Dear colleagues,

We sell bench instruments by catalogue to water, food and teaching laboratories. Our customers still dilute samples by hand, and they ask for a benchtop dual syringe diluter with a hand probe and a separate controller. We expect to sell 1,000 a year.

One syringe handles up to 25 mL of diluent, the other up to 250 microlitres of sample. Volumes must be settable to a thousandth of each syringe and delivered within 1 per cent at full volume. Filling and emptying 25 mL should take no more than 13 seconds. Smaller syringes should empty in 2.5. Allow 150 N at either plunger and 3 bar in the liquid. Much of the work is trace metals in dilute acid, so neither metal nor rubber may touch the liquid.

Benches are crowded. With the probe parked, but cords and loose tubing apart, the unit must fit 220 mm of width, 250 of depth and 450 of height. The controller stands beside it or on top of it. The whole set should weigh under 6.5 kg. Staff must be able to take off the syringes and the valve without tools.

Customers' tubes have M6 fittings for flat-bottomed ports, and their diluent syringes have the Luer lock of ISO 80369-7. Mains is 100 to 240 V through an IEC C14 inlet, 60 W at most, to IEC 61010-1. Fronts get splashed and are wiped with alcohol. A splash must not reach live parts.

The works cost should stay under 900 euros. We have our own milling, turning, sheet metal and printing shops and an assembly room. Outside we buy castings, mouldings in plastic and rubber, extrusions, springs, glass, coatings, populated boards and the usual catalogue parts.

Kind regards,
Product manager, laboratory catalogue

# The design

**What each plunger has to do**

The stroke comes first, because it sets both bores. At 60 mm, 25 mL needs a bore of 23.03 mm and 250 microlitres a bore of 2.3 mm. The large plunger has 417 mm² of area, so 3 bar puts 125 N on it and leaves 25 N of the 150 N for seal friction. A 30 mm stroke would double the area, and 3 bar alone would then ask 250 N. A 120 mm stroke would add about 120 mm of height. The controller on top now reaches about 328 mm and would reach 448, with almost nothing left under the 450 limit.

A peristaltic pump would be cheaper than syringes, but its rubber tube touches the liquid.

Dispensing 25 mL in 4 s is 6.25 mL/s, or 3.1 m/s in a tube of 1.6 bore. With a friction factor of 0.038, a dispense tube of 900 mm takes about 1 bar. Filling is limited by suction, so I allow it 6 s. The 650 mm fill tube then costs about 0.4 bar.

**One valve for two syringes**

Each syringe could have its own valve, but a second geared motor works against the 900 euros. I put the sample syringe in line instead. One valve joins the diluent syringe either to the bottle or to a cross tube, which leads into the top of the sample syringe, and the outlet leaves from that syringe's head. The sample is drawn only into the probe's tube: 250 microlitres fill 124 mm of it, and the diluent then washes it out.

The valve is a PTFE cone in a PTFE liner, pressed in by a spring. A pinch valve would need rubber. The spring gives 36 N on a cone that runs from 8 to 10.5 mm over 10 mm, about 1 MPa on the seat against 0.3 MPa in the liquid. PTFE creeps, so the rotor may sink 2.5 mm. The spring still gives 23 N there, about 0.6 MPa.

Turning the cone takes about 0.13 N m at a friction of 0.1. The motor's 0.26 N m through a 5:1 gearbox at 90 per cent is 1.17 N m. A PTFE seat sticks after standing, though, and at that torque the rotor's pins would press at about 11 MPa, near PTFE's yield. The freeing torque has to be measured and the current limited. A bronze Oldham slider lets motor and valve stand 0.7 mm out of line.

The valve hangs on two bosses and one M4 thumbscrew, 5 mm below the valve's axis. Two plungers at 150 N push up 14 mm in front of the bosses and try to swing the valve's lower edge outward. The screw works 15.2 mm below the bosses' upper edge, so it carries 300 × 14 / 15.2 = 276 N. A pull tips the valve over the bosses' lower edge, only 5.2 mm below the screw, where 300 N would ask 808 N. Suction cannot exceed 1 bar, though, so filling pulls with about 42 + 25 = 67 N and asks 180 N. The driving blade lies 0.7 mm off centre, so the valve goes on one way round only.

**Keeping metal and rubber dry**

At the valve's ports and the tube ends, each joint is a PTFE flange with a dry FKM O-ring behind it. The ring supplies the spring and the PTFE does the sealing. Linings carry the liquid through the steel Luer adapter and sample head. Both barrels are precision-bore glass. Screwed-in parts stop on shoulders, so a strong hand cannot crush a liner. A customer's own M6 fitting may have no shoulder: how tight it may be drawn has to be tested. The tube fittings stay dry and can be acetal.

**Driving a plunger from behind the panel**

Screws, rods and motors belong behind the front plate, away from drips. Each carriage reaches through a slot with an arm 7.6 mm wide. The price is an offset of 47 mm between plunger and screw, and 150 N × 47 mm is 7.05 N m of tilt. Two 8 mm hardened rods carry it through four bronze bushes, whose centres are 32 mm apart in height. That is 110 N a bush, and at a friction of 0.1 the four add 44 N. The screw therefore pushes 194 N.

With a 4 mm lead, a 2:1 belt and 0.4 for the efficiency of preloaded nut, bearings and belt, the motor needs 194 × 4 / (2π × 2 × 0.4) = 0.15 N m. A 42 mm stepper rated 0.45 N m at 2 A gives about 0.27 at 1.2 A. A motor in line with the screw would save the belt, but it would need about 0.3 N m, more than the 0.27. The belt also puts the motor behind the screw instead of under it.

The stroke is 15 screw turns of 400 full steps: 6,000 steps, six to each thousandth. The sample plunger's 60.2 mm takes 6,020. Running open loop avoids the cost of servo drives. A disc with 24 slots on each screw shows a stall within a fraction of a millimetre.

I allow 300 N at a stall. The arm sees its highest stress where it is 6 mm high, 10.5 mm behind the plunger: 300 × 10.5 / 45.6 = 69 MPa. With a notch factor of 1.4 at the fillet it is 97 MPa, about a third of the yield of 6061-T6. I mill arm and carriage from one block. The bores need machining anyway, and 2,000 a year would hardly repay a casting tool.

The screw hangs from a preloaded pair of 625 bearings, which a threaded ring clamps with about 800 N, well over the thrust. Whether such small bearings bear 194 N plus their preload has to be worked out from the maker's ratings. A third bearing floats at the foot. Nylon collars stop the carriage 1 mm below the stroke, 0.8 mm on the sample side, and 0.5 mm above it, where both tips are still 0.5 mm from their heads. A flag in an optical switch is the zero, so nothing homes against glass.

**Frame, skin and controller**

A 6 mm aluminium plate ties the valve to the drives. Two milled blocks, each placed by two dowels, hold rods and bearings. Chassis, motor shelf and brackets are laser-cut galvanised steel, which needs no tooling.

The case is moulded in ABS V0 as bezel and rear cover, which draw apart front and rear with 1 degree of draft on top and bottom. At 1,000 a year the moulds repay themselves against folded and painted sheet. Controller and probe are ABS mouldings too. A pocket under the controller takes a ridge on the case, so it cannot slide back or sideways, and a 1 mm step in the top stops its feet in front. Its keys lie under one closed film over snap domes.

**Mains, leads and building it**

The power rocker sits at the front and the inlet at the rear. The rocker's tabs are covered by a boot, and all four mains cores run in one clipped sleeving to the rear, where the supply's terminals also are. The supply is bought, 24 V at 2.2 A. On the main board each kind of lead has a plug of its own, so none fits a header there with another pin-out.

The drives are built between their blocks and screwed to the plate from behind. Then come the shelf with its motors, the belts, the overlay, the valve drive and the bezel, then the chassis and rear cover. The valve and its syringes follow, and probe and controller come last. In service a belt lifts off over its encoder disc, because the switch bracket stands inside the loop; the switch's lead is unplugged first.

**Check against the brief**

- Volumes: met, 25.0 mL and 250.1 microlitres. Over 60 mm the sample syringe would give 249.3 microlitres, 0.3 per cent short, so its plunger runs 60 × 250 / 249.3 = 60.2 mm, and the scale on its glass is as long.
- Setting to a thousandth: met, at six full steps each.
- Delivery within 1 per cent: to be tested. The small bore's tolerance takes 0.4 per cent, and a sample stroke of 60 mm would take another 0.3.
- 25 mL in 13 s: 11 s by calculation with two valve turns of 0.5 s; to be tested.
- Small syringes in 2.5 s: 2 s at 30 mm/s. The motor turns at 900 rpm there, and its torque at that speed is to be tested.
- 150 N: met by calculation when pushing at low speed, 0.15 N m against 0.27. Pulling with 150 N at both plungers is to be tested, because of the thumbscrew.
- 3 bar: to be tested, above all on a worn rotor.
- No metal or rubber in the liquid: met for the passages, all PTFE or glass. Only glue seals the sample barrel into its steel head, so whether acid creeps there is to be tested.
- Size: met without the guard, about 195 of 220 wide, 214 of 250 deep and 397 of 450 high to the parked tube's tip.
- Mass: estimated at 5.8 kg without splash wall and guard, to be weighed with them.
- Removal without tools: met for the valve and the diluent syringe. The sample syringe's nut is plain, round and only 4.5 mm high, a poor grip for wet gloves, so that one must be knurled and tested.
- M6 ports, Luer lock, C14 inlet and 100 to 240 V: met, by flat ports 7 mm deep, the standard's cones and lugs, and the bought inlet and supply.
- 60 W: to be measured. The supply's full 53 W leaves little for its losses. If its efficiency is below 53 / 60 = 88 per cent, the main board must limit the load.
- IEC 61010-1, splashes and alcohol: not met while splash wall and guard are missing, and to be tested with both. The arm slots are open, 9 mm wide and 83 long, so a spill can enter the case. I rely on boot, sleeving and distance. That is too little: a splash wall behind the carriages, stepped back above the supply to clear their flags, must keep spills off the supply, its terminals and the inlet, also along the sleeving, and let them drain in front of it. How the sleeving, the leads of lamp and priming rocker and the front plate's earth lead pass that wall without a leak has to be worked out. The supply's cooling behind it has to be tested. The power rocker is not sealed and must become a splash-proof type. Alcohol can craze the controller's acrylic lenses, which must become glass.
- Works cost: not costed, and to be added up against the 900 euros before release. The single valve, open-loop motors, shared drive parts and untooled sheet metal serve it.

Two points stay open. At a lead angle of about 10 degrees the screws do not lock themselves, and there is no brake. If a test shows a carriage moving when power is cut, one must be added. There is also no emergency stop; the power rocker cuts all drives, and the risk assessment must settle whether that is enough. An arm that stalls at 300 N can crush a finger against a barrel, so a clear guard must cover both plungers' travel, with a switch that stops the motors when it is opened by hand. The depth has 36 mm to spare for it. The power and priming rockers stand 52.5 mm off centre, which leaves 3.75 mm beside the sample plunger's thumbwheel for the guard's side; at 50 mm it would be 1.25. The guard's hinge, switch and lead, its cost and its weight have to be worked out, and the reach to the rockers beside it has to be tested.

The model below has neither splash wall nor guard yet, nor the splash-proof rocker, the glass lenses and the knurled nut. It cannot be released without them.

design.py (build123d, millimetres) builds the pieces and their assembly, and ends with product, the parts list, where each made piece names the folder of its shop programs. Part 1 of 4:

FILE: design.py
"""Dual syringe diluter: drive unit, keypad and hand probe."""

from functools import cache
from math import atan, cos, degrees, pi, radians, sin, tan

from build123d import *


UP, DOWN, LEFT, RIGHT, FORE, AFT = (0, 0, 1), (0, 0, -1), (-1, 0, 0), (1, 0, 0), (0, -1, 0), (0, 1, 0)
SIDES = (-1, 1)  # diluent side, sample side
STANDING = (Align.CENTER, Align.CENTER, Align.MIN)
PITCH = {2.5: 0.45, 3: 0.5, 4: 0.7, 5: 0.8, 6: 1}
CLEAR = {2.2: 2.7, 2.5: 2.9, 3: 3.4, 4: 4.5}
SUNK_HEAD = 2.24  # ISO 10642 head over thread diameter
LEAD_IN = 0.4
DRAFT = 1

# ---- Axes
AXIS_X, AXIS_Y = 31.75, -15
STROKE, OVERRUN, TOP_RUN = 60, 1, 0.5  # the stops lie 1 below the working stroke and 0.5 above it
SAMPLE_STROKE = 60.2  # 250 microlitres from a bore of 2.3; the lower stop is then 0.8 away
VALVE_Z, VALVE_TURN = 229.5, 90
LOCK_Z = VALVE_Z - 5

# ---- Case
WALL = 3
CASE_FRONT, SEAM_Y, CASE_REAR = -2.5, 52, 172
FRONT_HALF, SEAM_HALF, REAR_HALF = 71.5, 78, 70
CASE_BOTTOM, CASE_TOP, CASE_CORNER, CASE_EDGE = 3.5, 273, 4.5, 3
LAP, LAP_PLAY, SEAM_GAP = 3, 0.15, 0.3
TRAY_DEPTH, TRAY_RIM, TRAY_FRONT, TRAY_REAR = 1, 5.5, 7, 164
RIDGE_HALF, RIDGE_FRONT, RIDGE_TOP, RIDGE_SLOPE, RIDGE_EDGE = 46, 151, 281, 15, 2
FLOOR_HALF, FLOOR_FRONT, FLOOR_REAR, FLOOR_LEAN = 66, 12, 161, 3  # opening for base and feet; it widens toward the seam
INSIDE_EDGE, INSIDE_CORNER = WALL / 2, 2
BEZEL_SCREWS = [(s * 57, z) for s in SIDES for z in (18, 258)]
BEZEL_BOSS_D, BEZEL_SEAT, BEZEL_BOSS_H, BEZEL_PILOT = 5.4, 6, 4.5, 1.8
COVER_SCREWS = [(s * 50, z) for s in SIDES for z in (30, 230)]
VENTS, VENT_W, VENT_L = [(8 * k, z) for k in range(-5, 6) for z in (120, 220)], 3, 36
SOCKET_Z, SOCKET_WINDOW = 70, (84, 44)
JACK_Y, JACK_Z, JACK_HOLE = 42, 201, 6.2
HOLDER_Y, HOLDER_Z, HOLDER_PITCH, INSERT_D = 100, 219.5, 12, 4
FLARE = degrees(atan((SEAM_HALF - FRONT_HALF) / (SEAM_Y - CASE_FRONT)))
TAPER = degrees(atan((SEAM_HALF - REAR_HALF) / (CASE_REAR - SEAM_Y)))

# ---- Front panel
PANEL_W, PANEL_H, PANEL_Z, FILM = 124, 227, 138.5, 0.5
PLATE_W, PLATE_T, PLATE_TOP = 132, 6, 264
PLATE_REAR = FILM + PLATE_T
SLOT_W, SLOT_BOTTOM, SLOT_TOP = 9, 28, 111
SWITCH_X, POWER_Z, LAMP_Z, PRIME_Z = 52.5, 41, 57.5, 73  # leaves 3.75 beside the thumbwheel for a guard's side
ROCKER_W, POWER_L, PRIME_L, ROCKER_TILT = 15, 21, 19, 10
ROCKERS = [(POWER_Z, POWER_L), (PRIME_Z, PRIME_L)]
ROCKER_GRIP, LAMP_HOLE = 2, 6.5
SWITCH_POCKET, POCKET_Z = (20, 62, 4.5), 56.5  # thins the plate for the rockers' clips

# ---- Chassis
BASE_Z, SHEET, CHASSIS_HALF, CHASSIS_TOP, CHASSIS_REAR = 10, 1.5, 62, 262, 166
BASE_TOP, PANEL_INSIDE = BASE_Z + SHEET, CHASSIS_REAR - SHEET
SKIRT_H, SKIRT_FROM, SKIRT_TO = 14, 62, 138
FEET, FOOT_D = [(s * 51, y) for s in SIDES for y in (25, 150)], 16
BASE_SCREWS = [(s * 10.5, 40) for s in SIDES]
SUPPLY_W, SUPPLY_L, SUPPLY_H, SUPPLY_Y, SUPPLY_HOLES = 82, 99, 30, 111.5, (-27.5, 27.5)
INLET_X, INLET_CUT = 20, (27.4, 31.4)
MODULAR_X, MODULAR_CUT = -24, (14.8, 16.4)
EARTH_AT, BOND_AT = (52, 50), (55, 122)  # stud in the chassis, screw in the front plate
MAINS_Z, MAINS_BEND, MAINS_YS, CLIP_YS, CLIP_HOLE = 18.5, 20, (54, 76, 120), (88, 114), 4.8  # the sleeving falls to the base, and runs there beside the supply
CLINCH_HOLE = {3: 4.2, 4: 5.4}
BOARD_T = 1.6
MAIN_W, MAIN_H, MAIN_Z, MAIN_STANDOFF = 112, 88, 212, 8
MAIN_HOLES = [(s * 51, t * 39) for s in SIDES for t in SIDES]
SERIES = {"XH": (2.5, 4.9, 5.75, 7, 9.8), "PH": (2, 3.9, 4.5, 6, 8)}  # JST: pitch, length beyond the end poles, depth, height of the shroud, mated height
# Each kind of lead has a plug of its own: only leads with the same pin-out fit each other's header.
PLUGS = {"Two-way header": ("XH", 2), "Three-way header": ("XH", 3), "Four-way header": ("XH", 4), "Five-way header": ("XH", 5), "Probe header": ("PH", 3), "Keypad header": ("PH", 4)}
HEADERS = {"diluent motor": ("Four-way header", -38, -32), "supply": ("Two-way header", -25.5, -32), "keypad": ("Keypad header", -13, -32),
           "panel": ("Five-way header", 22.5, -32), "sample motor": ("Four-way header", 38, -32),
           "diluent encoder": ("Three-way header", -32, -17), "diluent home": ("Three-way header", -19, -17), "sample home": ("Three-way header", 19, -17),
           "sample encoder": ("Three-way header", 32, -17), "probe": ("Probe header", 47, -17), "valve motor": ("Four-way header", -32, 36), "valve index": ("Three-way header", -4, 36)}
PANEL_LEADS = {"lamp": (0, 1), "prime": (2, 3, 4)}  # their poles in the panel's plug

# ---- Syringe drives
SCREW_Y, ROD_STEP, ROD_D = 32, 16, 8
ROD_YS = (SCREW_Y - ROD_STEP, SCREW_Y + ROD_STEP)
BLOCK_T, BLOCK_REAR, LOW_HALF, TOP_HALF, TOP_BLOCK_Z = 12, 57.5, 45, 55, 146
SHELF_Z, SHELF_T, SHELF_LIP = TOP_BLOCK_Z + BLOCK_T, 3, 18
BLOCK_SCREW_XS, BLOCK_DOWEL_XS, DOWEL_D = (-19, 0, 19), (-10.5, 10.5), 3
BLOCK_SCREW_L, BLOCK_COUNTERBORE = 50, (7.5, 6.5)  # driven from inside the case into the front plate
BLOCK_ZS = (BASE_TOP + BLOCK_T / 2, TOP_BLOCK_Z + BLOCK_T / 2)
ROD_SEAT, ROD_PLAY, ROD_SET_Z = 9, 0.2, 7.5  # the top block rests on the rods until its dowels lift it by this play
ROD_FOOT = BASE_TOP + BLOCK_T - ROD_SEAT
ROD_L = TOP_BLOCK_Z + ROD_SEAT - ROD_PLAY - ROD_FOOT
BEARING_BORE, BEARING_D, BEARING_W, BEARING_RELIEF = 5, 16, 5, 13  # 625
SHIM_T = 0.1  # between the upper pair's outer rings: the lock nut draws the inner rings together and preloads the balls
LOW_SEAT, TOP_SEAT = BEARING_W + 1.5, 2 * BEARING_W + SHIM_T  # the lower bearing floats 0.5 over its floor
CLAMP_D, CLAMP_PITCH, CLAMP_H, CLAMP_SLOT = 18, 0.75, 3.4, (2.5, 1)  # a ring in the shelf clamps the upper pair with about 800 N at 3 N m, whatever its width
CLAMP_BORE, CLAMP_NOSE, CLAMP_REACH = 13.4, 15.4, 0.4  # its nose follows narrow bearings into the seat
LOW_BEARING_Z, TOP_BEARING_Z = BASE_TOP + BLOCK_T - BEARING_W - 1, SHELF_Z - TOP_SEAT + SHIM_T / 2
THREAD_D, THREAD_ROOT, THREAD_PITCH, THREAD_STARTS, THREAD_TIP, THREAD_FLANK = 8, 5.5, 2, 2, 0.6, 15  # ISO 2904 Tr8x4 P2
THREAD_L, LEAD = 116, THREAD_STARTS * THREAD_PITCH
BELT_PITCH, BELT_L, BELT_W, MOTOR_TEETH, SCREW_TEETH = 2, 200, 6, 20, 40  # GT2
PULLEY_Z, PULLEY_H, HUB_D, PULLEY_SET = SHELF_Z + 4, 16, 16, 12.5
SPACER_D, SPACER_Z = 7.5, TOP_BEARING_Z + 2 * BEARING_W
SPACER_H = PULLEY_Z - SPACER_Z
MOTOR_Y = SCREW_Y + 69.7
MOTOR_W, MOTOR_L, MOTOR_HOLES, MOTOR_PILOT, MOTOR_SLIDE = 42.3, 48, 31, 22, 5  # NEMA 17
SHAFT_D, SHAFT_FLAT = 5, 2
DISC_Z, DISC_T, DISC_D, DISC_SLOTS = PULLEY_Z + PULLEY_H, 0.5, 41, 24
SCREW_TOP = DISC_Z + 8
SENSOR_HOLES, SENSOR_BASE, HOME_Y = 19, 3, 62
ENCODER_Y, ENCODER_Z = SCREW_Y + DISC_D / 2 + 5, DISC_Z + DISC_T / 2  # inside the belt's loop, so that the belt lifts off
BRACKET_T, BRACKET_W, BRACKET_FOOT, BRACKET_H, BRACKET_HOLES = 2, 10, 23, 31, (13, 19)
SHELF_SCREWS = [(x, SCREW_Y) for x in (-50, -13, 13, 50)]
TIE_SCREWS = [(s * 40, SHELF_Z - 9) for s in SIDES]
GROMMET_X, GROMMET_Y, GROMMET_L, GROMMET_W = 26, 135, 42, 15
CARRIAGE_LEFT, CARRIAGE_RIGHT, CARRIAGE_FRONT, CARRIAGE_REAR = -11, 8.5, 7.5, 55.5  # narrow on the side of the power switch
BUSH_D, BUSH_L = 11, 12
NUT_D, NUT_FLANGE, NUT_FLANGE_L, NUT_SCREW_R, NUT_TURN = 12, 4, 22, 8.5, 50
FLAG_T, FLAG_X, FLAG_ZS, FLAG_TOP = 1, -8, (17, 29), 58
ARM_Z, ARM_W, ARM_H, ARM_NOSE, ARM_STEP_Y, ARM_ROOT_H = 93, 7.6, 6, 4.5, -3, 15
PLUNGER_Z = ARM_Z + ARM_H
STOP_D, STOP_H = 12, ARM_Z - STROKE - OVERRUN - BASE_TOP - BLOCK_T
CARRIAGE_H = TOP_BLOCK_Z - STOP_H - TOP_RUN - ARM_Z

# ---- Valve drive
BOSS_D, BOSS_SEAT, BOSS_FACE, BOSS_RECESS, BOSS_BORE, BOSS_END = 21, 16, -1, 11, 7, 13
POSTS, POST_L = [(s * 25, t * 17) for s in SIDES for t in SIDES], 35
MOUNT_Y, MOUNT_T, MOUNT_HALF, TAB_X, TAB_HALF = PLATE_REAR + POST_L, 2, (30, 23), 23.5, 7
GEARBOX_PCD, GEAR_SHAFT, GEAR_FLAT = 28, 8, 3.5
INDEX_Y, INDEX_D, INDEX_NOTCH, INDEX_SCREW_R = 22, 38, 7.5, 6.5
SLIDER_Y, SLIDER_D, SLIDER_L, SLIDER_SLOT, SLIDER_TONGUE = 7.5, 10, 7.3, 5.6, 3.5  # Oldham slider: its slot takes the stem's blade, and its tongue lies square to that
SLIDER_FLOAT, SLIDER_END_PLAY = 0.7, 0.3  # captive in the boss; motor and valve may stand 0.7 out of line
COUPLER_NOSE, COUPLER_END, COUPLER_D, COUPLER_SET_Y, COUPLER_SLOT = SLIDER_Y + SLIDER_L + SLIDER_END_PLAY, 38, 18, 33, 3.7
BLADE, BLADE_PLAY, BLADE_OFFSET, BLADE_LEAD = 2.4, 0.1, 0.7, 0.5  # off centre, so that the valve goes on one way round only

# ---- Valve
VALVE_H, VALVE_DEPTH, VALVE_EDGE, VALVE_CORNER = 27, 25, 2, 2.5
VALVE_L = 2 * AXIS_X + VALVE_H
PORT_D, PORT_DEPTH, PASSAGE = 6, 7, 1.5  # M6 flat-bottomed port
LINER_D, LINER_PRESS, LINER_FRONT = 16, 0.06, -23  # pressed in, so that the housing backs the seat
LINER_FLAT, ELBOW_FLAT = VALVE_H / 2 - PORT_DEPTH, 5.5  # from the axis to the faces of the ports
BACK_L, BACK_H, BACK_T, BACK_CORNER, SPIGOT_H = 84, 21, 2.5, 4, 6  # the spigots enter before the blade
BACK_SCREWS = [(s * 14, -6) for s in SIDES]
LINER_L = BOSS_FACE - BACK_T - LINER_FRONT
# Only fluoropolymer and glass are wetted. Each joint is a PTFE flange with a dry, captive O-ring behind it. A shoulder stops what is screwed in,
# so that the ring's 20 N is all that a liner feels, however tight it is drawn.
PORT_SPOT, RING_GAP, PORT_RING, TUBE_RING = 5.2, 0.75, (2.5, 1), (2, 1)
LINING_FLANGE, LINING_T, LINING_PRESS = 4.6, 0.3, 0.05  # the linings of Luer adapter and sample head
CHANNEL_W, CHANNEL_Z, CHANNEL_FLOOR = 6.5, 1.15, AXIS_Y - 2.5
SEAT_FROM, SEAT_TO, SEAT_SMALL, SEAT_TAPER, SEAT_RECESS = 3, 13, 8, 1 / 4, 12.5
TAKE_UP, ROTOR_SPARE = 2.5, 0.5  # the rotor may sink by 2.5, which is 0.31 of wear and creep on the radius; 0.5 is then left at both ends
PIN_D, PIN_L, PIN_R, PIN_ANGLES = 2, 6, 3.3, (45, 135, 225, 295)  # unevenly spaced, so that the rotor fits one way only
CROSS_D, CROSS_BORE, CROSS_SOCKET, CROSS_SEAT = 4, 2.2, 4.5, 6  # a steel sleeve on the cross tube backs its two rings
STEM_D, STEM_FLANGE_D, STEM_FLANGE, STEM_NECK_D, STEM_END = 5, 12, 2, 4.4, 12.5
SPRING_D, SPRING_WIRE, SPRING_L, SPRING_FREE, SPRING_COILS = 8, 1, 9, 16, 5  # 5.1 N/mm: 36 N and 1 MPa on a new cone, 23 N on a worn one
KNOB_D, KNOB_H, KNOB_THREAD, STUD_L = 19, 10, 6, 40
WHEEL_D, WHEEL_H = 19, 5
WHEEL_THREAD, WHEEL_STUD = 4, 12
FITTING_D, FITTING_H, FITTING_NECK, FITTING_NECK_L, TUBE_D = 9.5, 8, 7.5, 1.2, 2
SLEEVE_D, SLEEVE_WALL, SLEEVE_SEAT, INLET_SLEEVE, OUTLET_SLEEVE = 3, 0.4, 6, 17, 24
TUBE_WALL, TUBE_FLANGE, TUBE_STUB = 0.2, 4.4, 3

# ---- Syringes
PORT_FOOT = VALVE_Z - VALVE_H / 2  # the shoulder of what screws into the valve from below
ADAPTER_TOP, PORT_Z = (VALVE_Z - flat - LINING_T - RING_GAP for flat in (LINER_FLAT, ELBOW_FLAT))  # the noses of Luer adapter and sample head
BIG_OD, BIG_BORE, BIG_FOOT, BIG_L, BEAD_D, BEAD_H = 27.1, 23.03, 114, 85, 28.5, 2.5  # 25 mL
TICKS, TICK_W, TICK_DEPTH = 50, 0.25, 0.06  # divisions of a stroke
CAP_D, CAP_Z, CAP_H, NECK_D, NECK_TOP, NECK_BLEND = 29, 192, 10, 10, 209.5, 1
LUER_Z, LUER_SOCKET, LUER_TIP, LUER_TAPER, LUER_L, LUER_NOSE = 206, 4.29, 3.97, 0.06, 7.6, 2.1  # ISO 80369-7 cones
LUER_BARREL, LUER_LUGS, LUER_LUG_W, LUER_LUG_T = 6.7, 7.8, 3, 0.8  # ISO 80369-7 lugs
LOCK_CREST, LOCK_ROOT, LOCK_LEAD, LOCK_GROOVE = 7, 8, 5, 1.7  # ISO 80369-7 two-start collar; its flanks are square
ADAPTER_D, ADAPTER_Z, ADAPTER_FLATS, ADAPTER_FLAT_H = 9, 210.3, 8, 3  # the spanner flats lie close under the valve
LUER_LINING_D, LUER_LINING_L = 5.3, 8.8
PLUG_RING, PLUG_FLANGE = (24, 1), 0.45  # the ring presses the plug's flange on to the ground end of the glass
PISTON_D, PISTON_FOOT, PISTON_TOP, STEM_NECK = 22, 114, 180, 12
PISTON_STUD, TIP_RING, TIP_GLAND = 21.2, (18, 2), (185.3, 188)  # an O-ring presses the thin wall of the tip on to the glass
TIP_MOUTH, TIP_LEAD, TIP_BLEND = 22.1, 17, 2  # the tip's mouth is wider than the free ring, and leads it into a smooth bore; the waist is swaged once the ring is in
FLANGE_H, PISTON_COVE, BUTTON_COVE = 5, 2, 0.5
HOME_GAP, BUTTON_GAP = 1, 1.5  # at home, from each tip to its head and from the button to the glass
SMALL_OD, SMALL_BORE, SMALL_FOOT, SMALL_TOP = 7.8, 2.3, 116.5, 198  # 250 microlitres
TEE_Z, TEE_D, TEE_H, TEE_FLATS, TEE_FOOT, TEE_CORNER, TEE_FALL = 203.5, 21, 9, 10.4, 193, 1.5, 0.6
TEE_BORE, TEE_ROOF = SMALL_OD + 0.1, 207
TEE_FACE, TEE_COLLAR, SWIVEL_D, SWIVEL_Z = 9.2, 9, 10, 211.5
SWIVEL_STEM, SWIVEL_PLAY, SWIVEL_RING = 3.5, 0.05, 1.5  # the head turns in its nut, so that the outlet can be aimed
NEEDLE_D, NEEDLE_FOOT, NEEDLE_TIP, NEEDLE_STUD = 2, 109.5, 4, 1.3
BUTTON_D, BUTTON_NECK = 13, 7

# ---- Keypad
KEYPAD_AT = Location((-138, -142.5, 0), (0, 0, 18.3))
PAD_WALL, PAD_FOOT, PAD_TOP = 2.5, 3, 57
PAD_FRONT, PAD_WIDE_Y, PAD_REAR = -1, 51, 177
PAD_FRONT_HALF, PAD_WIDE_HALF, PAD_REAR_HALF = 73.5, 79, 72.5
PAD_DRAFT, PAD_LEAN, PAD_REAR_LEAN, PAD_EDGE = 1.5, 7.5, 16, 1.5
PAD_INSIDE_EDGE = PAD_WALL / 2
DECK_Z, DECK_SLOPE, CREASE_Y, FACE_SLOPE, CREASE_R = 19, 8, 84, 30, 8
CREASE_Z = DECK_Z + CREASE_Y * tan(radians(DECK_SLOPE))
DECK = Plane((0, 0, DECK_Z), RIGHT, (0, -sin(radians(DECK_SLOPE)), cos(radians(DECK_SLOPE))))
FACE = Plane((0, CREASE_Y, CREASE_Z), RIGHT, (0, -sin(radians(FACE_SLOPE)), cos(radians(FACE_SLOPE))))
MEMBRANE = [(69, 4), (74.5, 51), (70.5, CREASE_Y), (62, 126)]
MEMBRANE_CORNER, EMBOSS, KEY_FILM = 1.5, 0.6, 0.28
# The film is bonded to the key board itself, over snap domes. Only emboss (0.6 +-0.1) and dome (0.45 +-0.05) set the gap of 0.15.
DOME_D, DOME_H, DOME_TRAVEL, DOME_PITCH = 8.4, 0.45, 0.35, 11.5
BAR_KEYS = [(s * 34.3, 47.5 + 13 * k, 36, 11) for s in SIDES for k in range(3)]  # speed, volume, size
MODE_KEYS = [(-51.5 + 21.5 * k, 20, 19.5, 23) for k in range(3)]
RUN_KEY = (35.5, 23.5, 50, 17.5)
ARROW_Y, ARROW_GAP, ARROW_HALF, ARROW_H = 61, 2.5, 12, 16
KEY_ROWS = [(x, y, int(w // DOME_PITCH)) for x, y, w, _ in (*BAR_KEYS, RUN_KEY, *MODE_KEYS)] + [(0, ARROW_Y + s * 8, 1) for s in SIDES]  # a long key has a row of domes
KEY_DOMES = [[(x + DOME_PITCH * (k - (count - 1) / 2), y) for k in range(count)] for x, y, count in KEY_ROWS]
KEY_LAMPS = [(x / abs(x) * 57, y) for x, y, *_ in BAR_KEYS] + [(x - 6, y + 6) for x, y, *_ in MODE_KEYS]
KEY_LAMP_D, KEY_LAMP_H, KEY_LAMP_HOLE = 2.6, 0.2, 2.1  # each lamp shines through a hole in the board and a pip in the closed film
KEY_VENT_D, KEY_VENT_STEP = 1, 4.5  # the air under a key leaves through the board, behind its outer dome; under a mode key, through its lamp's hole
OUTER_DOMES = [max(row, key=lambda at: abs(at[0])) for row in KEY_DOMES]
KEY_VENTS = [(x, y + KEY_VENT_STEP) for x, y in OUTER_DOMES if (x, y) not in [key[:2] for key in MODE_KEYS]]
DISPLAY_S, LCD_X, LCD_WINDOW, LENS, LENS_T = 27, 17.7, (29, 13.5), (32, 16.5), 1
BAR_X, BAR_WINDOW, BAR_LENS, BAR = 43.7, (5.5, 25), (8.5, 28), (10.1, 25.4, 8)
WINDOWS = [(LCD_X, LCD_WINDOW, LENS), (BAR_X, BAR_WINDOW, BAR_LENS)]
KEY_BOARD, KEY_BOARD_Y, KEY_BOARD_PLAY, KEY_FLOOR = (128, 75), 44.3, 0.2, 2.2  # it is bonded into a well in the deck
KEY_BAYS = [(0, 32.5, 122, 19), *[(s * 42, 62, 38, 33) for s in SIDES], (0, ARROW_Y + KEY_VENT_STEP, 4, 20)]  # windows in the well's floor for the board's parts and vents
DISPLAY_BOARD, DISPLAY_DEPTH = (108, 42), 11
DISPLAY_BOSSES = [(s * 36, DISPLAY_S + t * 17) for s in SIDES for t in SIDES]
KEY_HEADERS, DISPLAY_HEADER, SIDE_HEADER = {"cord": (34.3, 60), "link": (-34.3, 60)}, (-28, 36), (12, 10, 5.5)  # JST PH
PAD_SCREW_PILOT = 2.3
BEEPER_AT, SOUND_HOLE, SOUND_PITCH = (40, 35), 2, 4  # the base is pierced under the beeper
PAD_SCREWS = [(s * x, y, z) for s in SIDES for x, y, z in ((68, 51, 11), (56, 140, 38))]
PAD_FEET = [(s * x, y) for s in SIDES for x, y in ((62, 12), (58, 158))]
DOCK_HALF, DOCK_FRONT, DOCK_TOP, DOCK_DEEP = RIDGE_HALF + 1.5, RIDGE_FRONT - 1, 12, 40  # pocket for the ridge
CORD_X, CORD_Z, CORD_HOLE, CORD_D = 42, 21, 8, 3.5

# ---- Probe and holder
PROBE_WALL, PROBE_END, PROBE_SHOULDER, PROBE_L = 1.5, 2, 109, 133
PROBE_ROWS = [(0, -5.5, 11.5, 12), (PROBE_SHOULDER, -6, 12.5, 16), (PROBE_L, -6, 6, 11)]  # z, back, front, thickness
PROBE_NECK, PROBE_COLLAR, PROBE_BORE = 6, 7.2, 2.2
LEAD_X, LEAD_D = 7.5, 2.4
TRIGGER_Z, TRIGGER_D, TRIGGER_TOP, TRIGGER_TRAVEL, PROBE_LAMP_Z = 102, 7, 14.2, 0.3, 117
PROBE_BOARD, PROBE_BOARD_X, PROBE_BOARD_Z = (30, 9, 1), 2, 105
PROBE_PADS = {"TRIGGER": (3, 93), "GND": (-3, 93), "LAMP": (-3, 95.5)}  # y, z of the lead's joints: beside the tube guide
PROBE_POSTS = [(s * 3.1, z) for s in SIDES for z in (99, 109)]  # behind the board, above and below the switch
PROBE_DRAFT, PROBE_RIB, LEAD_DEPTH = 1.5, 1.2, 6
TONGUE_W, TONGUE_H, TONGUE_FROM, TONGUE_TO = 0.7, 0.8, 8, 86  # locates the halves for welding
NOZZLE_ROOT, NOZZLE_D, NOZZLE_L, TAIL_D, TAIL_L = 6.8, 5.6, 24, 10, 24
GUIDE_D, GUIDE_BORE, GUIDE_FOOT, GUIDE_L = 3.2, 2.4, 3.9, 128  # leads a new dispense tube from the tail to the nozzle
PROBE_OUT, PROBE_DROP, PROBE_LEAN = 28.5, 3.5, 2.5
HOLDER_H, HOLDER_W, HOLDER_WALL, HOLDER_SLIT, HOLDER_DRAFT = 25, 19, 3, 1.6, 0.6
JAW_ROOT, JAW_TIP, JAW_PINCH, CRADLE_PLAY, HOLDER_ACCESS = -11.5, 10.6, 0.04, 0.2, 6.2  # from the probe's axis
JAW_RIBS = [(-5, 3.6, 3.2), (8.9, 3.4, 4.6), *[(x, 1.3, 5.5) for x in (-1, 1, 3, 5)]]  # x, width, crest: back rib, lip and serration
SEAT_RIB = (4.3, 2.8, 3.2)  # the probe's body stands on it, and its tail between it and the back rib


# ---- Features that many pieces share

def half_section(points):
    """A closed half section from (diameter, z) corners; a third number is the radius of the arc that ends there."""
    with BuildSketch(Plane.XZ) as section:
        with BuildLine():
            for a, b in zip(points, [*points[1:], points[0]]):
                ends = (a[0] / 2, a[1]), (b[0] / 2, b[1])
                if len(b) > 2:
                    RadiusArc(*ends, b[2])
                else:
                    Line(*ends)
        make_face()
    return section.sketch


def drill(points, way, d, depth, lead_in=0):
    with Locations(*[Plane(p, z_dir=way) for p in points]):
        Cylinder(d / 2, depth, align=STANDING, mode=Mode.SUBTRACT)
        if lead_in:
            Cone(d / 2 + lead_in, d / 2, lead_in, align=STANDING, mode=Mode.SUBTRACT)


def core_depth(d, depth):
    return depth + 2 * PITCH[d]


def tap(points, way, d, depth):
    """Blind thread with the tap drill's run-out under it."""
    drill(points, way, d, depth)
    drill(points, way, d - PITCH[d], core_depth(d, depth))


def countersink(points, way, d, depth):
    drill(points, way, CLEAR[d], depth, (SUNK_HEAD * d - CLEAR[d]) / 2 + 0.1)


def across(y):
    """Sketch plane square to y, drawn in x and z; it faces the front."""
    return Plane.XZ.offset(-y)


def flipped(points):
    """The same run of corners from its other end."""
    arcs = [(-p[2],) if len(p) > 2 else () for p in points[1:]] + [()]
    return [(*p[:2], *r) for p, r in zip(points, arcs)][::-1]


def both_sides(half):
    """A closed outline from its right half."""
    return [*half, *[(-x, y) for x, y in reversed(half)]]


# ---- Case

def case_half(y):
    slope = FLARE if y < SEAM_Y else TAPER
    return SEAM_HALF - abs(y - SEAM_Y) * tan(radians(slope))


def case_fall(y):
    return abs(y - SEAM_Y) * tan(radians(DRAFT))


def case_section(y, inset=0, like=None):
    """Outline at y; inside outlines also pass under the tray."""
    like = y if like is None else like
    low, high = CASE_BOTTOM + case_fall(like) + inset, CASE_TOP - case_fall(like) - inset - (TRAY_DEPTH if inset else 0)
    with BuildSketch(across(y)) as section:
        with Locations((0, (low + high) / 2)):
            RectangleRounded(2 * (case_half(like) - inset), high - low, max(CASE_CORNER - inset, INSIDE_CORNER))
    return section.sketch


def tray(y0, y1):
    """The shallow tray on top, in which the keypad's feet stand."""
    with BuildPart() as hollow:
        for y in (y0, y1):
            with BuildSketch(across(y)):
                half, floor = case_half(y) - TRAY_RIM, CASE_TOP - case_fall(y) - TRAY_DEPTH
                Polygon(*both_sides([(half - 1, floor), (half + 1, floor + 2)]), align=None)
        loft()
        closed = y0 if y0 < SEAM_Y else y1
        way = 1 if y0 < SEAM_Y else -1
        split(bisect_by=Plane((0, closed + 2 * way, CASE_TOP - case_fall(closed) - TRAY_DEPTH), z_dir=(0, way, 1)))
    return hollow.part


def floor_opening(y_closed, y_open):
    with BuildPart() as opening:
        with BuildSketch(Plane.XY.offset(BASE_Z - 1)):
            narrow = FLOOR_HALF - abs(y_open - y_closed) * tan(radians(FLOOR_LEAN))
            corners = [(narrow, y_closed), (FLOOR_HALF, y_open)]
            Polygon(*both_sides(corners if y_closed < y_open else corners[::-1]), align=None)
        extrude(amount=2 * BASE_Z, dir=DOWN)
    return opening.part


def case_room(*sections):
    """The room in bezel or cover, rounded where the walls meet its first section."""
    with BuildPart() as room:
        loft(sections, ruled=True)
        fillet(room.faces().sort_by_distance(sections[0].center())[0].edges(), INSIDE_EDGE)
    return room.part


def wall_at(y, z, side=1):
    """A place on a side wall: x points out of the case."""
    turn = -FLARE if y < SEAM_Y else TAPER
    return Location((side * case_half(y), y, z), (0, 0, turn if side > 0 else 180 - turn))


def outward(place):
    return place.x_axis.direction


@cache
def bezel_skin():
    with BuildPart() as skin:
        loft([case_section(CASE_FRONT), case_section(SEAM_Y)])
        fillet(skin.faces().sort_by(Axis.Y)[0].edges(), CASE_EDGE)
        add(tray(TRAY_FRONT - 2, SEAM_Y), mode=Mode.SUBTRACT)
        for y, margin in ((CASE_FRONT, 1.6), (FILM, 0.4)):
            with BuildSketch(across(y)):
                with Locations((0, PANEL_Z)):
                    RectangleRounded(PANEL_W + margin, PANEL_H + margin, 1.2)
        loft(mode=Mode.SUBTRACT)
    return skin.part


def make_bezel(drilled=True):
    with BuildPart() as bezel:
        add(bezel_skin())
        loft([case_section(SEAM_Y, WALL / 2 + LAP_PLAY), case_section(SEAM_Y + LAP, WALL / 2 + LAP_PLAY + 0.1, SEAM_Y)])
        add(case_room(case_section(FILM, WALL), case_section(SEAM_Y, WALL), case_section(SEAM_Y + LAP, WALL - 0.1, SEAM_Y)), mode=Mode.SUBTRACT)
        add(floor_opening(FLOOR_FRONT, SEAM_Y + LAP), mode=Mode.SUBTRACT)
        with BuildSketch(across(FILM)):
            with Locations(*BEZEL_SCREWS):
                Circle(BEZEL_BOSS_D / 2)
        extrude(amount=-BEZEL_BOSS_H, taper=DRAFT)
        drill([(x, FILM + BEZEL_BOSS_H, z) for x, z in BEZEL_SCREWS], FORE, BEZEL_PILOT, BEZEL_BOSS_H + 1)
        if drilled:
            jack = wall_at(JACK_Y, JACK_Z)
            drill([jack.position + outward(jack)], -outward(jack), JACK_HOLE, WALL + 2)
    return bezel.part


def ridge(inset):
    """The ridge at the back of the top, or the hollow in it, which is open to the rear."""
    root, way = CASE_TOP - case_fall(CASE_REAR) - 0.5, Vector(0, cos(radians(RIDGE_SLOPE)), -sin(radians(RIDGE_SLOPE)))
    with BuildPart() as body:
        for y, grow in ((RIDGE_FRONT - 1, 0), (CASE_REAR, 0.4 if inset else -0.4)):
            foot, top, half = root - WALL + inset - grow * (inset > 0), RIDGE_TOP + grow - inset * 0.9, RIDGE_HALF + grow - inset * 0.9
            with BuildSketch(across(y)) as outline:
                Polygon(*both_sides([(half + 1 - inset / 4, foot), (half - 2.5, top)]), align=None)
                fillet(outline.vertices() if inset else outline.vertices().group_by(Axis.Y)[-1], INSIDE_CORNER if inset else RIDGE_EDGE)
        loft()
        split(bisect_by=Plane((0, RIDGE_FRONT + inset * 0.9, root), z_dir=way))
        if inset:
            fillet(body.faces().sort_by(Axis.Y)[0].edges(), INSIDE_EDGE)
    return body.part


def ridge_cove():
    # rounds the notch between the ridge's front and the tray
    y, z = RIDGE_FRONT, CASE_TOP - case_fall(RIDGE_FRONT) - TRAY_DEPTH - 0.03
    rise, lean = WALL * tan(radians(DRAFT)), WALL * tan(radians(RIDGE_SLOPE))
    with BuildPart() as cove:
        with BuildSketch(Plane.YZ) as side:
            Polygon((y, z), (y - WALL, z + rise), (y - WALL, z - 1), (y + 1, z - 1), (y + lean + 1, z + WALL), (y + lean, z + WALL), align=None)
            fillet(side.vertices().sort_by_distance((y, z))[0], INSIDE_EDGE)
        extrude(amount=RIDGE_HALF - 1, both=True)
    return cove.part


@cache
def cover_skin():
    with BuildPart() as skin:
        loft([case_section(SEAM_Y + SEAM_GAP), case_section(CASE_REAR)])
        fillet(skin.faces().sort_by(Axis.Y)[-1].edges(), CASE_EDGE)
        add(tray(SEAM_Y + SEAM_GAP, TRAY_REAR), mode=Mode.SUBTRACT)
        add(ridge(0))
        add(ridge_cove())
        add(ridge(WALL), mode=Mode.SUBTRACT)  # finger grip
        with Locations(*[Plane((x, CASE_REAR, z), z_dir=FORE) for x, z in COVER_SCREWS]):
            Cone(3.8, 3.5, WALL, align=STANDING, mode=Mode.SUBTRACT)
    return skin.part


def holder_screws(side):
    return [wall_at(HOLDER_Y, HOLDER_Z + s * HOLDER_PITCH / 2, side) for s in SIDES]


def make_rear_cover(drilled=True):
    inside = CASE_REAR - WALL
    with BuildPart() as cover:
        add(cover_skin())
        add(case_room(case_section(inside, WALL), case_section(SEAM_Y, WALL)), mode=Mode.SUBTRACT)
        loft([case_section(SEAM_Y, WALL / 2), case_section(SEAM_Y + LAP + 0.5, WALL / 2 + 0.1, SEAM_Y)], mode=Mode.SUBTRACT)
        add(floor_opening(FLOOR_REAR, SEAM_Y), mode=Mode.SUBTRACT)
        with Locations(*[Plane((x, inside, z), z_dir=FORE) for x, z in COVER_SCREWS]):
            Cone(6, 5, inside - CHASSIS_REAR, align=STANDING)
        drill([(x, inside, z) for x, z in COVER_SCREWS], FORE, CLEAR[3], WALL)
        with BuildSketch(across(CASE_REAR)):
            with Locations((0, SOCKET_Z)):
                RectangleRounded(*SOCKET_WINDOW, 3)
            with Locations(*VENTS):
                SlotOverall(VENT_L, VENT_W, rotation=90)
        extrude(amount=WALL, mode=Mode.SUBTRACT)
        if drilled:
            for place in holder_screws(-1) + holder_screws(1):
                drill([place.position + outward(place)], -outward(place), INSERT_D, WALL + 2)
    return cover.part


def rocker_cut(length):
    return ROCKER_W - 2, length - 1.8  # 13 x 19.2 for the power rocker


def make_overlay():
    with BuildPart() as overlay:
        with BuildSketch():
            with Locations((0, PANEL_Z)):
                RectangleRounded(PANEL_W, PANEL_H, 1)
            with Locations(*[(s * AXIS_X, (SLOT_BOTTOM + SLOT_TOP) / 2) for s in SIDES]):
                RectangleRounded(SLOT_W, SLOT_TOP - SLOT_BOTTOM, 0.5, mode=Mode.SUBTRACT)
            with Locations(*[(s * AXIS_X, VALVE_Z) for s in SIDES]):
                Circle(BOSS_D / 2 + 0.25, mode=Mode.SUBTRACT)
            with Locations((0, LOCK_Z), (SWITCH_X, LAMP_Z)):
                Circle(LAMP_HOLE / 2 + 0.4, mode=Mode.SUBTRACT)
            for z, length in ROCKERS:
                with Locations((SWITCH_X, z)):
                    RectangleRounded(rocker_cut(length)[0], length - 0.8, 0.5, mode=Mode.SUBTRACT)
        extrude(amount=FILM)
    return overlay.part


# ---- Frame

def plate_blank():
    with BuildSketch() as blank:
        with Locations((0, (BASE_TOP + PLATE_TOP) / 2)):
            RectangleRounded(PLATE_W, PLATE_TOP - BASE_TOP, 3)
        with Locations(*[(s * AXIS_X, (SLOT_BOTTOM + SLOT_TOP) / 2) for s in SIDES]):
            RectangleRounded(SLOT_W, SLOT_TOP - SLOT_BOTTOM, 1, mode=Mode.SUBTRACT)
        for z, length in ROCKERS:
            with Locations((SWITCH_X, z)):
                RectangleRounded(*rocker_cut(length), 1, mode=Mode.SUBTRACT)
    return blank.sketch


def make_front_plate():
    with BuildPart() as plate:
        with BuildSketch(across(PLATE_REAR)):
            add(plate_blank())
        extrude(amount=PLATE_T)
        with BuildSketch(across(PLATE_REAR)):
            with Locations((SWITCH_X, POCKET_Z)):
                RectangleRounded(*SWITCH_POCKET)
        extrude(amount=PLATE_REAR - ROCKER_GRIP, mode=Mode.SUBTRACT)
        front = lambda points: [(x, FILM, z) for x, z in points]
        drill(front([(s * AXIS_X, VALVE_Z) for s in SIDES]), AFT, BOSS_SEAT, PLATE_T, LEAD_IN)
        drill(front([(SWITCH_X, LAMP_Z)]), AFT, LAMP_HOLE, PLATE_T)
        drill(front(PLATE_M4), AFT, 4, PLATE_T)
        drill(front(VALVE_POSTS), AFT, 3, PLATE_T)
        drill(front(PLATE_DOWELS), AFT, DOWEL_D, PLATE_T)
        drill(front(BEZEL_SCREWS), AFT, BEZEL_SEAT, BEZEL_BOSS_H, LEAD_IN)
        drill(front(BEZEL_SCREWS), AFT, CLEAR[2.2], PLATE_T)
    return plate.part


VALVE_POSTS = [(x - AXIS_X, VALVE_Z + z) for x, z in POSTS]
BLOCK_SCREWS = [(x, z) for z in BLOCK_ZS for x in BLOCK_SCREW_XS]
PLATE_M4 = [(0, LOCK_Z), BOND_AT, *BLOCK_SCREWS]
PLATE_DOWELS = [(x, z) for z in BLOCK_ZS for x in BLOCK_DOWEL_XS]
RODS = [(s * AXIS_X, y) for s in SIDES for y in ROD_YS]
SCREWS = [(s * AXIS_X, SCREW_Y) for s in SIDES]
BLOCK_DOWEL, BLOCK_CORNER, ROD_VENT = 6.5, 3, 6
DOWEL_PILOT, DOWEL_SLOT = (DOWEL_D - 0.2, BLOCK_DOWEL + 1), (DOWEL_D + 1, DOWEL_D + 0.02)  # one dowel places a block in a reamed hole, the other clocks it in a slot
DOWEL_HOLE_AT, DOWEL_SLOT_AT = ((x, PLATE_REAR, BLOCK_T / 2) for x in BLOCK_DOWEL_XS)


def end_block(half):
    """What both end blocks share: outline, and the holes for the front plate."""
    with BuildPart() as block:
        with BuildSketch():
            with Locations((0, (PLATE_REAR + BLOCK_REAR) / 2)):
                RectangleRounded(2 * half, BLOCK_REAR - PLATE_REAR, BLOCK_CORNER)
        extrude(amount=BLOCK_T)
        screws = [(x, BLOCK_REAR, BLOCK_T / 2) for x in BLOCK_SCREW_XS]
        drill(screws, FORE, CLEAR[4], BLOCK_REAR - PLATE_REAR)
        drill(screws, FORE, *BLOCK_COUNTERBORE)
        with BuildSketch(Plane(DOWEL_SLOT_AT, RIGHT, AFT)):
            SlotOverall(*DOWEL_SLOT)
        extrude(amount=BLOCK_DOWEL, mode=Mode.SUBTRACT)
        chamfer(block.edges(Select.LAST).group_by(Axis.Y)[0], LEAD_IN)
        drill([DOWEL_HOLE_AT], AFT, *DOWEL_PILOT)
        drill([DOWEL_HOLE_AT], AFT, DOWEL_D, BLOCK_DOWEL, LEAD_IN)
    return block.part


def make_bottom_block():
    with BuildPart() as block:
        add(end_block(LOW_HALF))
        drill([(*p, BLOCK_T) for p in RODS], DOWN, ROD_D, ROD_SEAT, LEAD_IN)
        drill([(*p, BLOCK_T) for p in RODS], DOWN, ROD_VENT, BLOCK_T)
        drill([(*p, BLOCK_T) for p in SCREWS], DOWN, BEARING_D, LOW_SEAT, LEAD_IN)
        drill([(*p, BLOCK_T) for p in SCREWS], DOWN, BEARING_RELIEF, BLOCK_T)
        drill([(*p, BLOCK_T) for p in BASE_SCREWS], DOWN, 4, BLOCK_T)
        for y, way in ((PLATE_REAR, AFT), (BLOCK_REAR, FORE)):
            drill([(s * AXIS_X, y, ROD_SET_Z) for s in SIDES], way, 4, ROD_YS[0] - PLATE_REAR)
    return block.part


def make_top_block():
    with BuildPart() as block:
        add(end_block(TOP_HALF))
        drill([(*p, 0) for p in RODS], UP, ROD_D, ROD_SEAT, LEAD_IN)
        drill([(*p, 0) for p in RODS], UP, ROD_VENT, BLOCK_T)
        drill([(*p, BLOCK_T) for p in SCREWS], DOWN, BEARING_D, TOP_SEAT, LEAD_IN)
        drill([(*p, BLOCK_T) for p in SCREWS], DOWN, BEARING_RELIEF, BLOCK_T)
        drill([(*p, BLOCK_T) for p in SHELF_SCREWS], DOWN, 3, BLOCK_T)
    return block.part


def bent_angle(a, corner, b, t):
    """Section of a right-angled bend with an inner radius of t, from its outer corner and the ends of its legs."""
    a, corner, b = Vector(a), Vector(corner), Vector(b)
    u, v = (a - corner).normalized() * t, (b - corner).normalized() * t
    with BuildSketch() as section:
        with BuildLine():
            FilletPolyline(a, corner, b, radius=2 * t)
            FilletPolyline(a + v, corner + u + v, b + u, radius=t)
            Line(a, a + v)
            Line(b, b + u)
        make_face()
    return section.sketch


MAIN_POSTS = [(x, MAIN_Z + y) for x, y in MAIN_HOLES]
SUPPLY_SCREWS = [(0, SUPPLY_Y + y) for y in SUPPLY_HOLES]
BASE_HOLES = [(FEET, CLINCH_HOLE[4]), (BASE_SCREWS, CLEAR[4]), (SUPPLY_SCREWS, CLEAR[3]), ([(SWITCH_X, y) for y in CLIP_YS], CLIP_HOLE)]
REAR_HOLES = [(COVER_SCREWS + MAIN_POSTS, CLINCH_HOLE[3]), (TIE_SCREWS, CLEAR[3] + 0.4), ([EARTH_AT], 4)]
SKIRT_RELIEF = 2


def make_chassis():
    with BuildPart() as chassis:
        with BuildSketch(Plane.YZ):
            add(bent_angle((PLATE_REAR, BASE_Z), (CHASSIS_REAR, BASE_Z), (CHASSIS_REAR, CHASSIS_TOP), SHEET))
        extrude(amount=CHASSIS_HALF, both=True)
        with Locations(*[(s * CHASSIS_HALF, (SKIRT_FROM + SKIRT_TO) / 2, BASE_Z) for s in SIDES]):
            Box(4 * SHEET, SKIRT_TO - SKIRT_FROM, 4 * SHEET, mode=Mode.SUBTRACT)
        with Locations(*[(s * CHASSIS_HALF, y, BASE_Z) for s in SIDES for y in (SKIRT_FROM - SKIRT_RELIEF / 2, SKIRT_TO + SKIRT_RELIEF / 2)]):
            Box(6 * SHEET, SKIRT_RELIEF, 4 * SHEET, mode=Mode.SUBTRACT)
        with BuildSketch(across(SKIRT_TO)):
            for s in SIDES:
                add(bent_angle((s * (CHASSIS_HALF - 5), BASE_Z), (s * CHASSIS_HALF, BASE_Z), (s * CHASSIS_HALF, BASE_Z + SKIRT_H), SHEET))
        extrude(amount=SKIRT_TO - SKIRT_FROM, dir=FORE)
        for points, d in BASE_HOLES:
            drill([(*p, BASE_Z) for p in points], UP, d, SHEET)
        with BuildSketch(across(CHASSIS_REAR)):
            for points, d in REAR_HOLES:
                with Locations(*points):
                    Circle(d / 2)
            with Locations(*VENTS):
                SlotOverall(VENT_L, VENT_W, rotation=90)
            for x, size in ((INLET_X, INLET_CUT), (MODULAR_X, MODULAR_CUT)):
                with Locations((x, SOCKET_Z)):
                    RectangleRounded(*size, 0.5)
        extrude(amount=SHEET, mode=Mode.SUBTRACT)
    return chassis.part


MOTOR_SCREWS = [(s * AXIS_X + i * MOTOR_HOLES / 2, MOTOR_Y + j * MOTOR_HOLES / 2) for s in SIDES for i in SIDES for j in SIDES]
HOME_SCREWS = [(s * AXIS_X + i * SENSOR_HOLES / 2, HOME_Y) for s in SIDES for i in SIDES]
BRACKET_SCREWS = [(s * AXIS_X, ENCODER_Y + y) for s in SIDES for y in BRACKET_HOLES]
SHELF_FRONT = PLATE_REAR + 1.5


def make_shelf():
    top = SHELF_Z + SHELF_T
    with BuildPart() as shelf:
        with BuildSketch(Plane.YZ):
            add(bent_angle((SHELF_FRONT, top), (PANEL_INSIDE, top), (PANEL_INSIDE, top - SHELF_LIP), SHELF_T))
        extrude(amount=TOP_HALF, both=True)
        with BuildSketch(Plane.XY.offset(SHELF_Z)):
            with Locations(*SCREWS):
                Circle(CLAMP_D / 2)
            with Locations(*SHELF_SCREWS):
                Circle(CLEAR[3] / 2)
            with Locations(*HOME_SCREWS, *BRACKET_SCREWS):
                Circle(3 / 2)
            with Locations(*[(s * AXIS_X, MOTOR_Y) for s in SIDES]):
                SlotCenterToCenter(MOTOR_SLIDE, MOTOR_PILOT + 0.3, rotation=90)
            with Locations(*MOTOR_SCREWS):
                SlotCenterToCenter(MOTOR_SLIDE, CLEAR[3], rotation=90)
            with Locations(*[(s * GROMMET_X, GROMMET_Y) for s in SIDES]):
                SlotOverall(GROMMET_L, GROMMET_W)
        extrude(amount=SHELF_T, mode=Mode.SUBTRACT)
        drill([(x, PANEL_INSIDE, z) for x, z in TIE_SCREWS], FORE, 3, SHELF_T)
    return shelf.part


# ---- Syringe drive

ROD_PROFILE = [(ROD_D - 1, 0), (ROD_D - 0.01, 0.5), (ROD_D - 0.01, ROD_L - 0.5), (ROD_D - 1, ROD_L)]


def solid_round(profile):
    return half_section([(0, profile[0][1]), *profile, (0, profile[-1][1])])


def hollow_round(profile, bore):
    return half_section([*profile, *flipped(bore)])


def make_guide_rod():
    with BuildPart() as rod:
        revolve(solid_round(ROD_PROFILE), Axis.Z)
    return rod.part


# The lead screw's z = 0 is the foot of its thread.
THREAD_FOOT = LOW_BEARING_Z + BEARING_W
SCREW_COLLAR, SCREW_END = TOP_BEARING_Z - THREAD_FOOT, SCREW_TOP - THREAD_FOOT
SCREW_FLAT_Z, SCREW_FLAT_L, LOCK_THREAD = PULLEY_Z + PULLEY_SET - 0.5 - THREAD_FOOT, 5, 9
SCREW_FOOT = [(BEARING_BORE - 0.8, -BEARING_W - 1), (BEARING_BORE + 0.005, -BEARING_W - 0.6), (BEARING_BORE + 0.005, 0), (THREAD_ROOT + 0.5, 0), (THREAD_D, 1)]
SCREW_RELIEF = [(THREAD_D, THREAD_L), (THREAD_ROOT - 0.1, THREAD_L), (THREAD_ROOT - 0.1, THREAD_L + 1.5 * LEAD), (THREAD_D, THREAD_L + 1.5 * LEAD)]
SCREW_HEAD = [(THREAD_D, SCREW_COLLAR), (BEARING_BORE, SCREW_COLLAR), (BEARING_BORE, SCREW_END - 0.6), (BEARING_BORE - 1.2, SCREW_END)]

def thread_turn(inner, outer, play=0):
    """One turn of the lead thread's groove, between two diameters."""
    flank = [(d / 2, THREAD_TIP / 2 - play + (d - THREAD_ROOT) / 2 * tan(radians(THREAD_FLANK))) for d in (inner, outer)]
    with BuildPart() as groove:
        with BuildLine() as turn:
            Helix(LEAD, LEAD, THREAD_ROOT / 2)
        with BuildSketch(Plane.XZ):
            Polygon(*[(r, -z) for r, z in flank], *flank[::-1], align=None)
        sweep(path=turn.line, is_frenet=True)
    return groove.part


def thread_turns(counts, foot=0):
    return Locations(*[Location((0, 0, foot + THREAD_PITCH * k - 0.7), (0, 0, 30)) for k in counts])


def make_lead_screw():
    groove = thread_turn(THREAD_ROOT, THREAD_D + 0.2)
    with BuildPart() as screw:
        revolve(solid_round(SCREW_FOOT + SCREW_RELIEF + SCREW_HEAD), Axis.Z)
        with thread_turns(range(1 - THREAD_STARTS, THREAD_L // THREAD_PITCH + 1)):
            add(groove, mode=Mode.SUBTRACT, clean=False)
        with Locations((SHAFT_FLAT + 1, 0, SCREW_FLAT_Z)):
            Box(2, THREAD_D, SCREW_FLAT_L, mode=Mode.SUBTRACT)
    return screw.part


SPACER_PROFILE, SPACER_BORE = [(SPACER_D - 0.4, 0), (SPACER_D, 0.2), (SPACER_D, SPACER_H - 0.2), (SPACER_D - 0.4, SPACER_H)], 5.1


def make_spacer():
    with BuildPart() as spacer:
        revolve(solid_round(SPACER_PROFILE), Axis.Z)
        drill([(0, 0, 0)], UP, SPACER_BORE, SPACER_H)
    return spacer.part


CLAMP_ROOT, CLAMP_EDGE = CLAMP_D - 1, 0.3
CLAMP_PROFILE = [(CLAMP_NOSE, 0), (CLAMP_NOSE, CLAMP_REACH), (CLAMP_ROOT, CLAMP_REACH), (CLAMP_D, CLAMP_REACH + CLAMP_EDGE), (CLAMP_D, CLAMP_H - CLAMP_EDGE), (CLAMP_ROOT, CLAMP_H)]


def make_clamp_ring():
    with BuildPart() as ring:
        revolve(solid_round(CLAMP_PROFILE), Axis.Z)
        drill([(0, 0, 0)], UP, CLAMP_BORE, CLAMP_H)
        with Locations((0, 0, CLAMP_H - CLAMP_SLOT[1])):
            Box(CLAMP_SLOT[0], CLAMP_D + 1, CLAMP_SLOT[1], align=STANDING, mode=Mode.SUBTRACT)
    return ring.part


def make_encoder_disc():
    with BuildPart() as disc:
        with BuildSketch():
            Circle(DISC_D / 2)
            Circle(SPACER_BORE / 2, mode=Mode.SUBTRACT)
            with PolarLocations(DISC_D / 2 - 3.4, DISC_SLOTS):
                SlotOverall(4.4, 2, mode=Mode.SUBTRACT)
        extrude(amount=DISC_T)
    return disc.part


# The bracket's origin lies on the shelf, under the face that carries the encoder's switch.
BRACKET_SENSOR_ZS = [ENCODER_Z - SHELF_Z - SHELF_T + s * SENSOR_HOLES / 2 for s in SIDES]


def make_encoder_bracket():
    with BuildPart() as bracket:
        with BuildSketch(Plane.YZ):
            add(bent_angle((BRACKET_FOOT, 0), (0, 0), (0, BRACKET_H), BRACKET_T))
        extrude(amount=BRACKET_W / 2, both=True)
        drill([(0, y, 0) for y in BRACKET_HOLES], UP, CLEAR[3], BRACKET_T)
        drill([(0, 0, z) for z in BRACKET_SENSOR_ZS], AFT, CLEAR[3], BRACKET_T)
    return bracket.part


# The carriage's origin lies on the screw's axis, in its underside; the plunger's arm is milled from the same block.
NUT_THREAD, FLAG_THREAD, ARM_BORE, ARM_FILLET = 7, 5, WHEEL_THREAD + 0.8, 1.5  # the plunger finds its own place on the arm
NUT_SCREWS = [(s * NUT_SCREW_R * cos(radians(NUT_TURN)), s * NUT_SCREW_R * sin(radians(NUT_TURN))) for s in SIDES]
PLUNGER_Y, ARM_TIP, ARM_STEP, ARM_ROOT, CARRIAGE_BACK = (y - SCREW_Y for y in (AXIS_Y, AXIS_Y - ARM_NOSE, ARM_STEP_Y, CARRIAGE_FRONT, CARRIAGE_REAR))


def make_carriage():
    with BuildPart() as carriage:
        with BuildSketch():
            with Locations((CARRIAGE_LEFT, ARM_ROOT)):
                Rectangle(CARRIAGE_RIGHT - CARRIAGE_LEFT, CARRIAGE_BACK - ARM_ROOT, align=Align.MIN)
        extrude(amount=CARRIAGE_H)
        with BuildSketch(Plane.YZ) as arm:
            Polygon((ARM_TIP, 0), (ARM_ROOT, 0), (ARM_ROOT, ARM_ROOT_H), (ARM_STEP, ARM_ROOT_H), (ARM_STEP, ARM_H), (ARM_TIP, ARM_H), align=None)
            fillet(arm.vertices().sort_by_distance((ARM_STEP, ARM_H, 0))[0], ARM_FILLET)
        extrude(amount=ARM_W / 2, both=True)
        drill([(0, PLUNGER_Y, ARM_H)], DOWN, ARM_BORE, ARM_H)
        for z, way in ((0, UP), (CARRIAGE_H, DOWN)):
            drill([(0, s * ROD_STEP, z) for s in SIDES], way, BUSH_D, CARRIAGE_H, LEAD_IN)
        drill([(0, 0, 0)], UP, NUT_D, CARRIAGE_H, LEAD_IN)
        tap([(*p, 0) for p in NUT_SCREWS], UP, 2.5, NUT_THREAD)
        tap([(FLAG_X, CARRIAGE_BACK, z) for z in FLAG_ZS], FORE, 2.5, FLAG_THREAD)
    return carriage.part


# The flag's origin lies on the carriage's rear lower edge, straight behind the screw's axis.
FLAG_FOOT, FLAG_BOTTOM, FLAG_KNEE, FLAG_REACH, FLAG_FINGER = 12, FLAG_ZS[0] - 4, FLAG_ZS[1] + 4, 9.5, 6


def make_flag():
    with BuildPart() as flag:
        with BuildSketch(Plane.XY.offset(FLAG_BOTTOM)):
            add(bent_angle((-FLAG_FOOT, 0), (FLAG_T / 2, 0), (FLAG_T / 2, FLAG_REACH), FLAG_T))
        extrude(amount=FLAG_KNEE - FLAG_BOTTOM, dir=UP)
        with Locations((0, FLAG_REACH - FLAG_FINGER / 2, FLAG_KNEE)):
            Box(FLAG_T, FLAG_FINGER, FLAG_TOP - FLAG_KNEE, align=STANDING)
        drill([(FLAG_X, 0, z) for z in FLAG_ZS], AFT, CLEAR[2.5], FLAG_T)
    return flag.part


WHEEL_PROFILE = [(WHEEL_D - 1.2, -WHEEL_H), (WHEEL_D, 0.6 - WHEEL_H), (WHEEL_D, -0.6), (WHEEL_D - 1.2, 0), (WHEEL_THREAD, 0), (WHEEL_THREAD, WHEEL_STUD - 0.5), (WHEEL_THREAD - 1, WHEEL_STUD)]


def make_thumbwheel():
    with BuildPart() as wheel:
        revolve(solid_round(WHEEL_PROFILE), Axis.Z)
    return wheel.part


# ---- Valve drive: round pieces lie along z, and z is their depth behind the panel

BOSS_PROFILE = [(BOSS_D - 0.6, BOSS_FACE), (BOSS_D, BOSS_FACE + 0.3), (BOSS_D, FILM), (BOSS_SEAT + 0.06, FILM), (BOSS_SEAT + 0.06, PLATE_REAR - 0.6), (BOSS_SEAT - 0.6, PLATE_REAR), (BOSS_SEAT - 0.6, BOSS_END)]
BOSS_INSIDE = [(BOSS_RECESS + 1, BOSS_FACE), (BOSS_RECESS, BOSS_FACE + 0.5), (BOSS_RECESS, BOSS_FACE + SPIGOT_H + 0.5), (BOSS_BORE, BOSS_FACE + SPIGOT_H + 0.5)]
CUP_D, CUP_FLOOR = SLIDER_D + 2 * SLIDER_FLOAT, SLIDER_Y - SLIDER_END_PLAY
BOSS_CUP = [(BOSS_BORE, CUP_FLOOR), (CUP_D, CUP_FLOOR), (CUP_D, BOSS_END - LEAD_IN), (CUP_D + 2 * LEAD_IN, BOSS_END)]


def make_valve_boss():
    with BuildPart() as boss:
        revolve(hollow_round(BOSS_PROFILE, BOSS_INSIDE + BOSS_CUP), Axis.Z)
    return boss.part


def drive_slot(plane, mouth, depth):
    """Square to this upright plane, with its lead-in."""
    half = (BLADE + BLADE_PLAY) / 2
    with BuildSketch(plane) as section, Locations((BLADE_OFFSET, mouth)):
        Polygon(*both_sides([(half + BLADE_LEAD, 0), (half, BLADE_LEAD), (half, depth)]), align=None)
    return section.sketch


def beside_blade(plane, root, length):
    """What is milled away to leave a blade that stands square to this upright plane."""
    with BuildSketch(plane) as section, Locations((BLADE_OFFSET, root)):
        Rectangle(2 * SLIDER_D, length, align=(Align.CENTER, Align.MIN))
        Polygon(*both_sides([(BLADE / 2, 0), (BLADE / 2, length - BLADE_LEAD), (BLADE / 2 - BLADE_LEAD, length)]), align=None, mode=Mode.SUBTRACT)
    return section.sketch


SLIDER_END = SLIDER_Y + SLIDER_L + SLIDER_TONGUE
SLIDER_PROFILE = [(SLIDER_D - 0.8, SLIDER_Y), (SLIDER_D, SLIDER_Y + 0.4), (SLIDER_D, SLIDER_END - 0.4), (SLIDER_D - 0.8, SLIDER_END)]


def make_coupler_slider():
    slot, flats = drive_slot(Plane.XZ, SLIDER_Y, SLIDER_SLOT), beside_blade(Plane.YZ, SLIDER_Y + SLIDER_L, SLIDER_TONGUE)
    with BuildPart() as slider:
        revolve(solid_round(SLIDER_PROFILE), Axis.Z)
        extrude(slot, SLIDER_D, both=True, mode=Mode.SUBTRACT)
        extrude(flats, SLIDER_D, both=True, mode=Mode.SUBTRACT)
    return slider.part


HUB_FACE, COUPLER_BORE, INDEX_THREAD = INDEX_Y + DISC_T / 2, 12.5, 5.5
COUPLER_PROFILE = [(GEAR_SHAFT - 1, COUPLER_NOSE), (GEAR_SHAFT, COUPLER_NOSE + 0.5), (GEAR_SHAFT, HUB_FACE), (COUPLER_D, HUB_FACE), (COUPLER_D, COUPLER_END - 0.5), (COUPLER_D - 1, COUPLER_END)]
INDEX_SCREWS = [(s * INDEX_SCREW_R, 0) for s in SIDES]
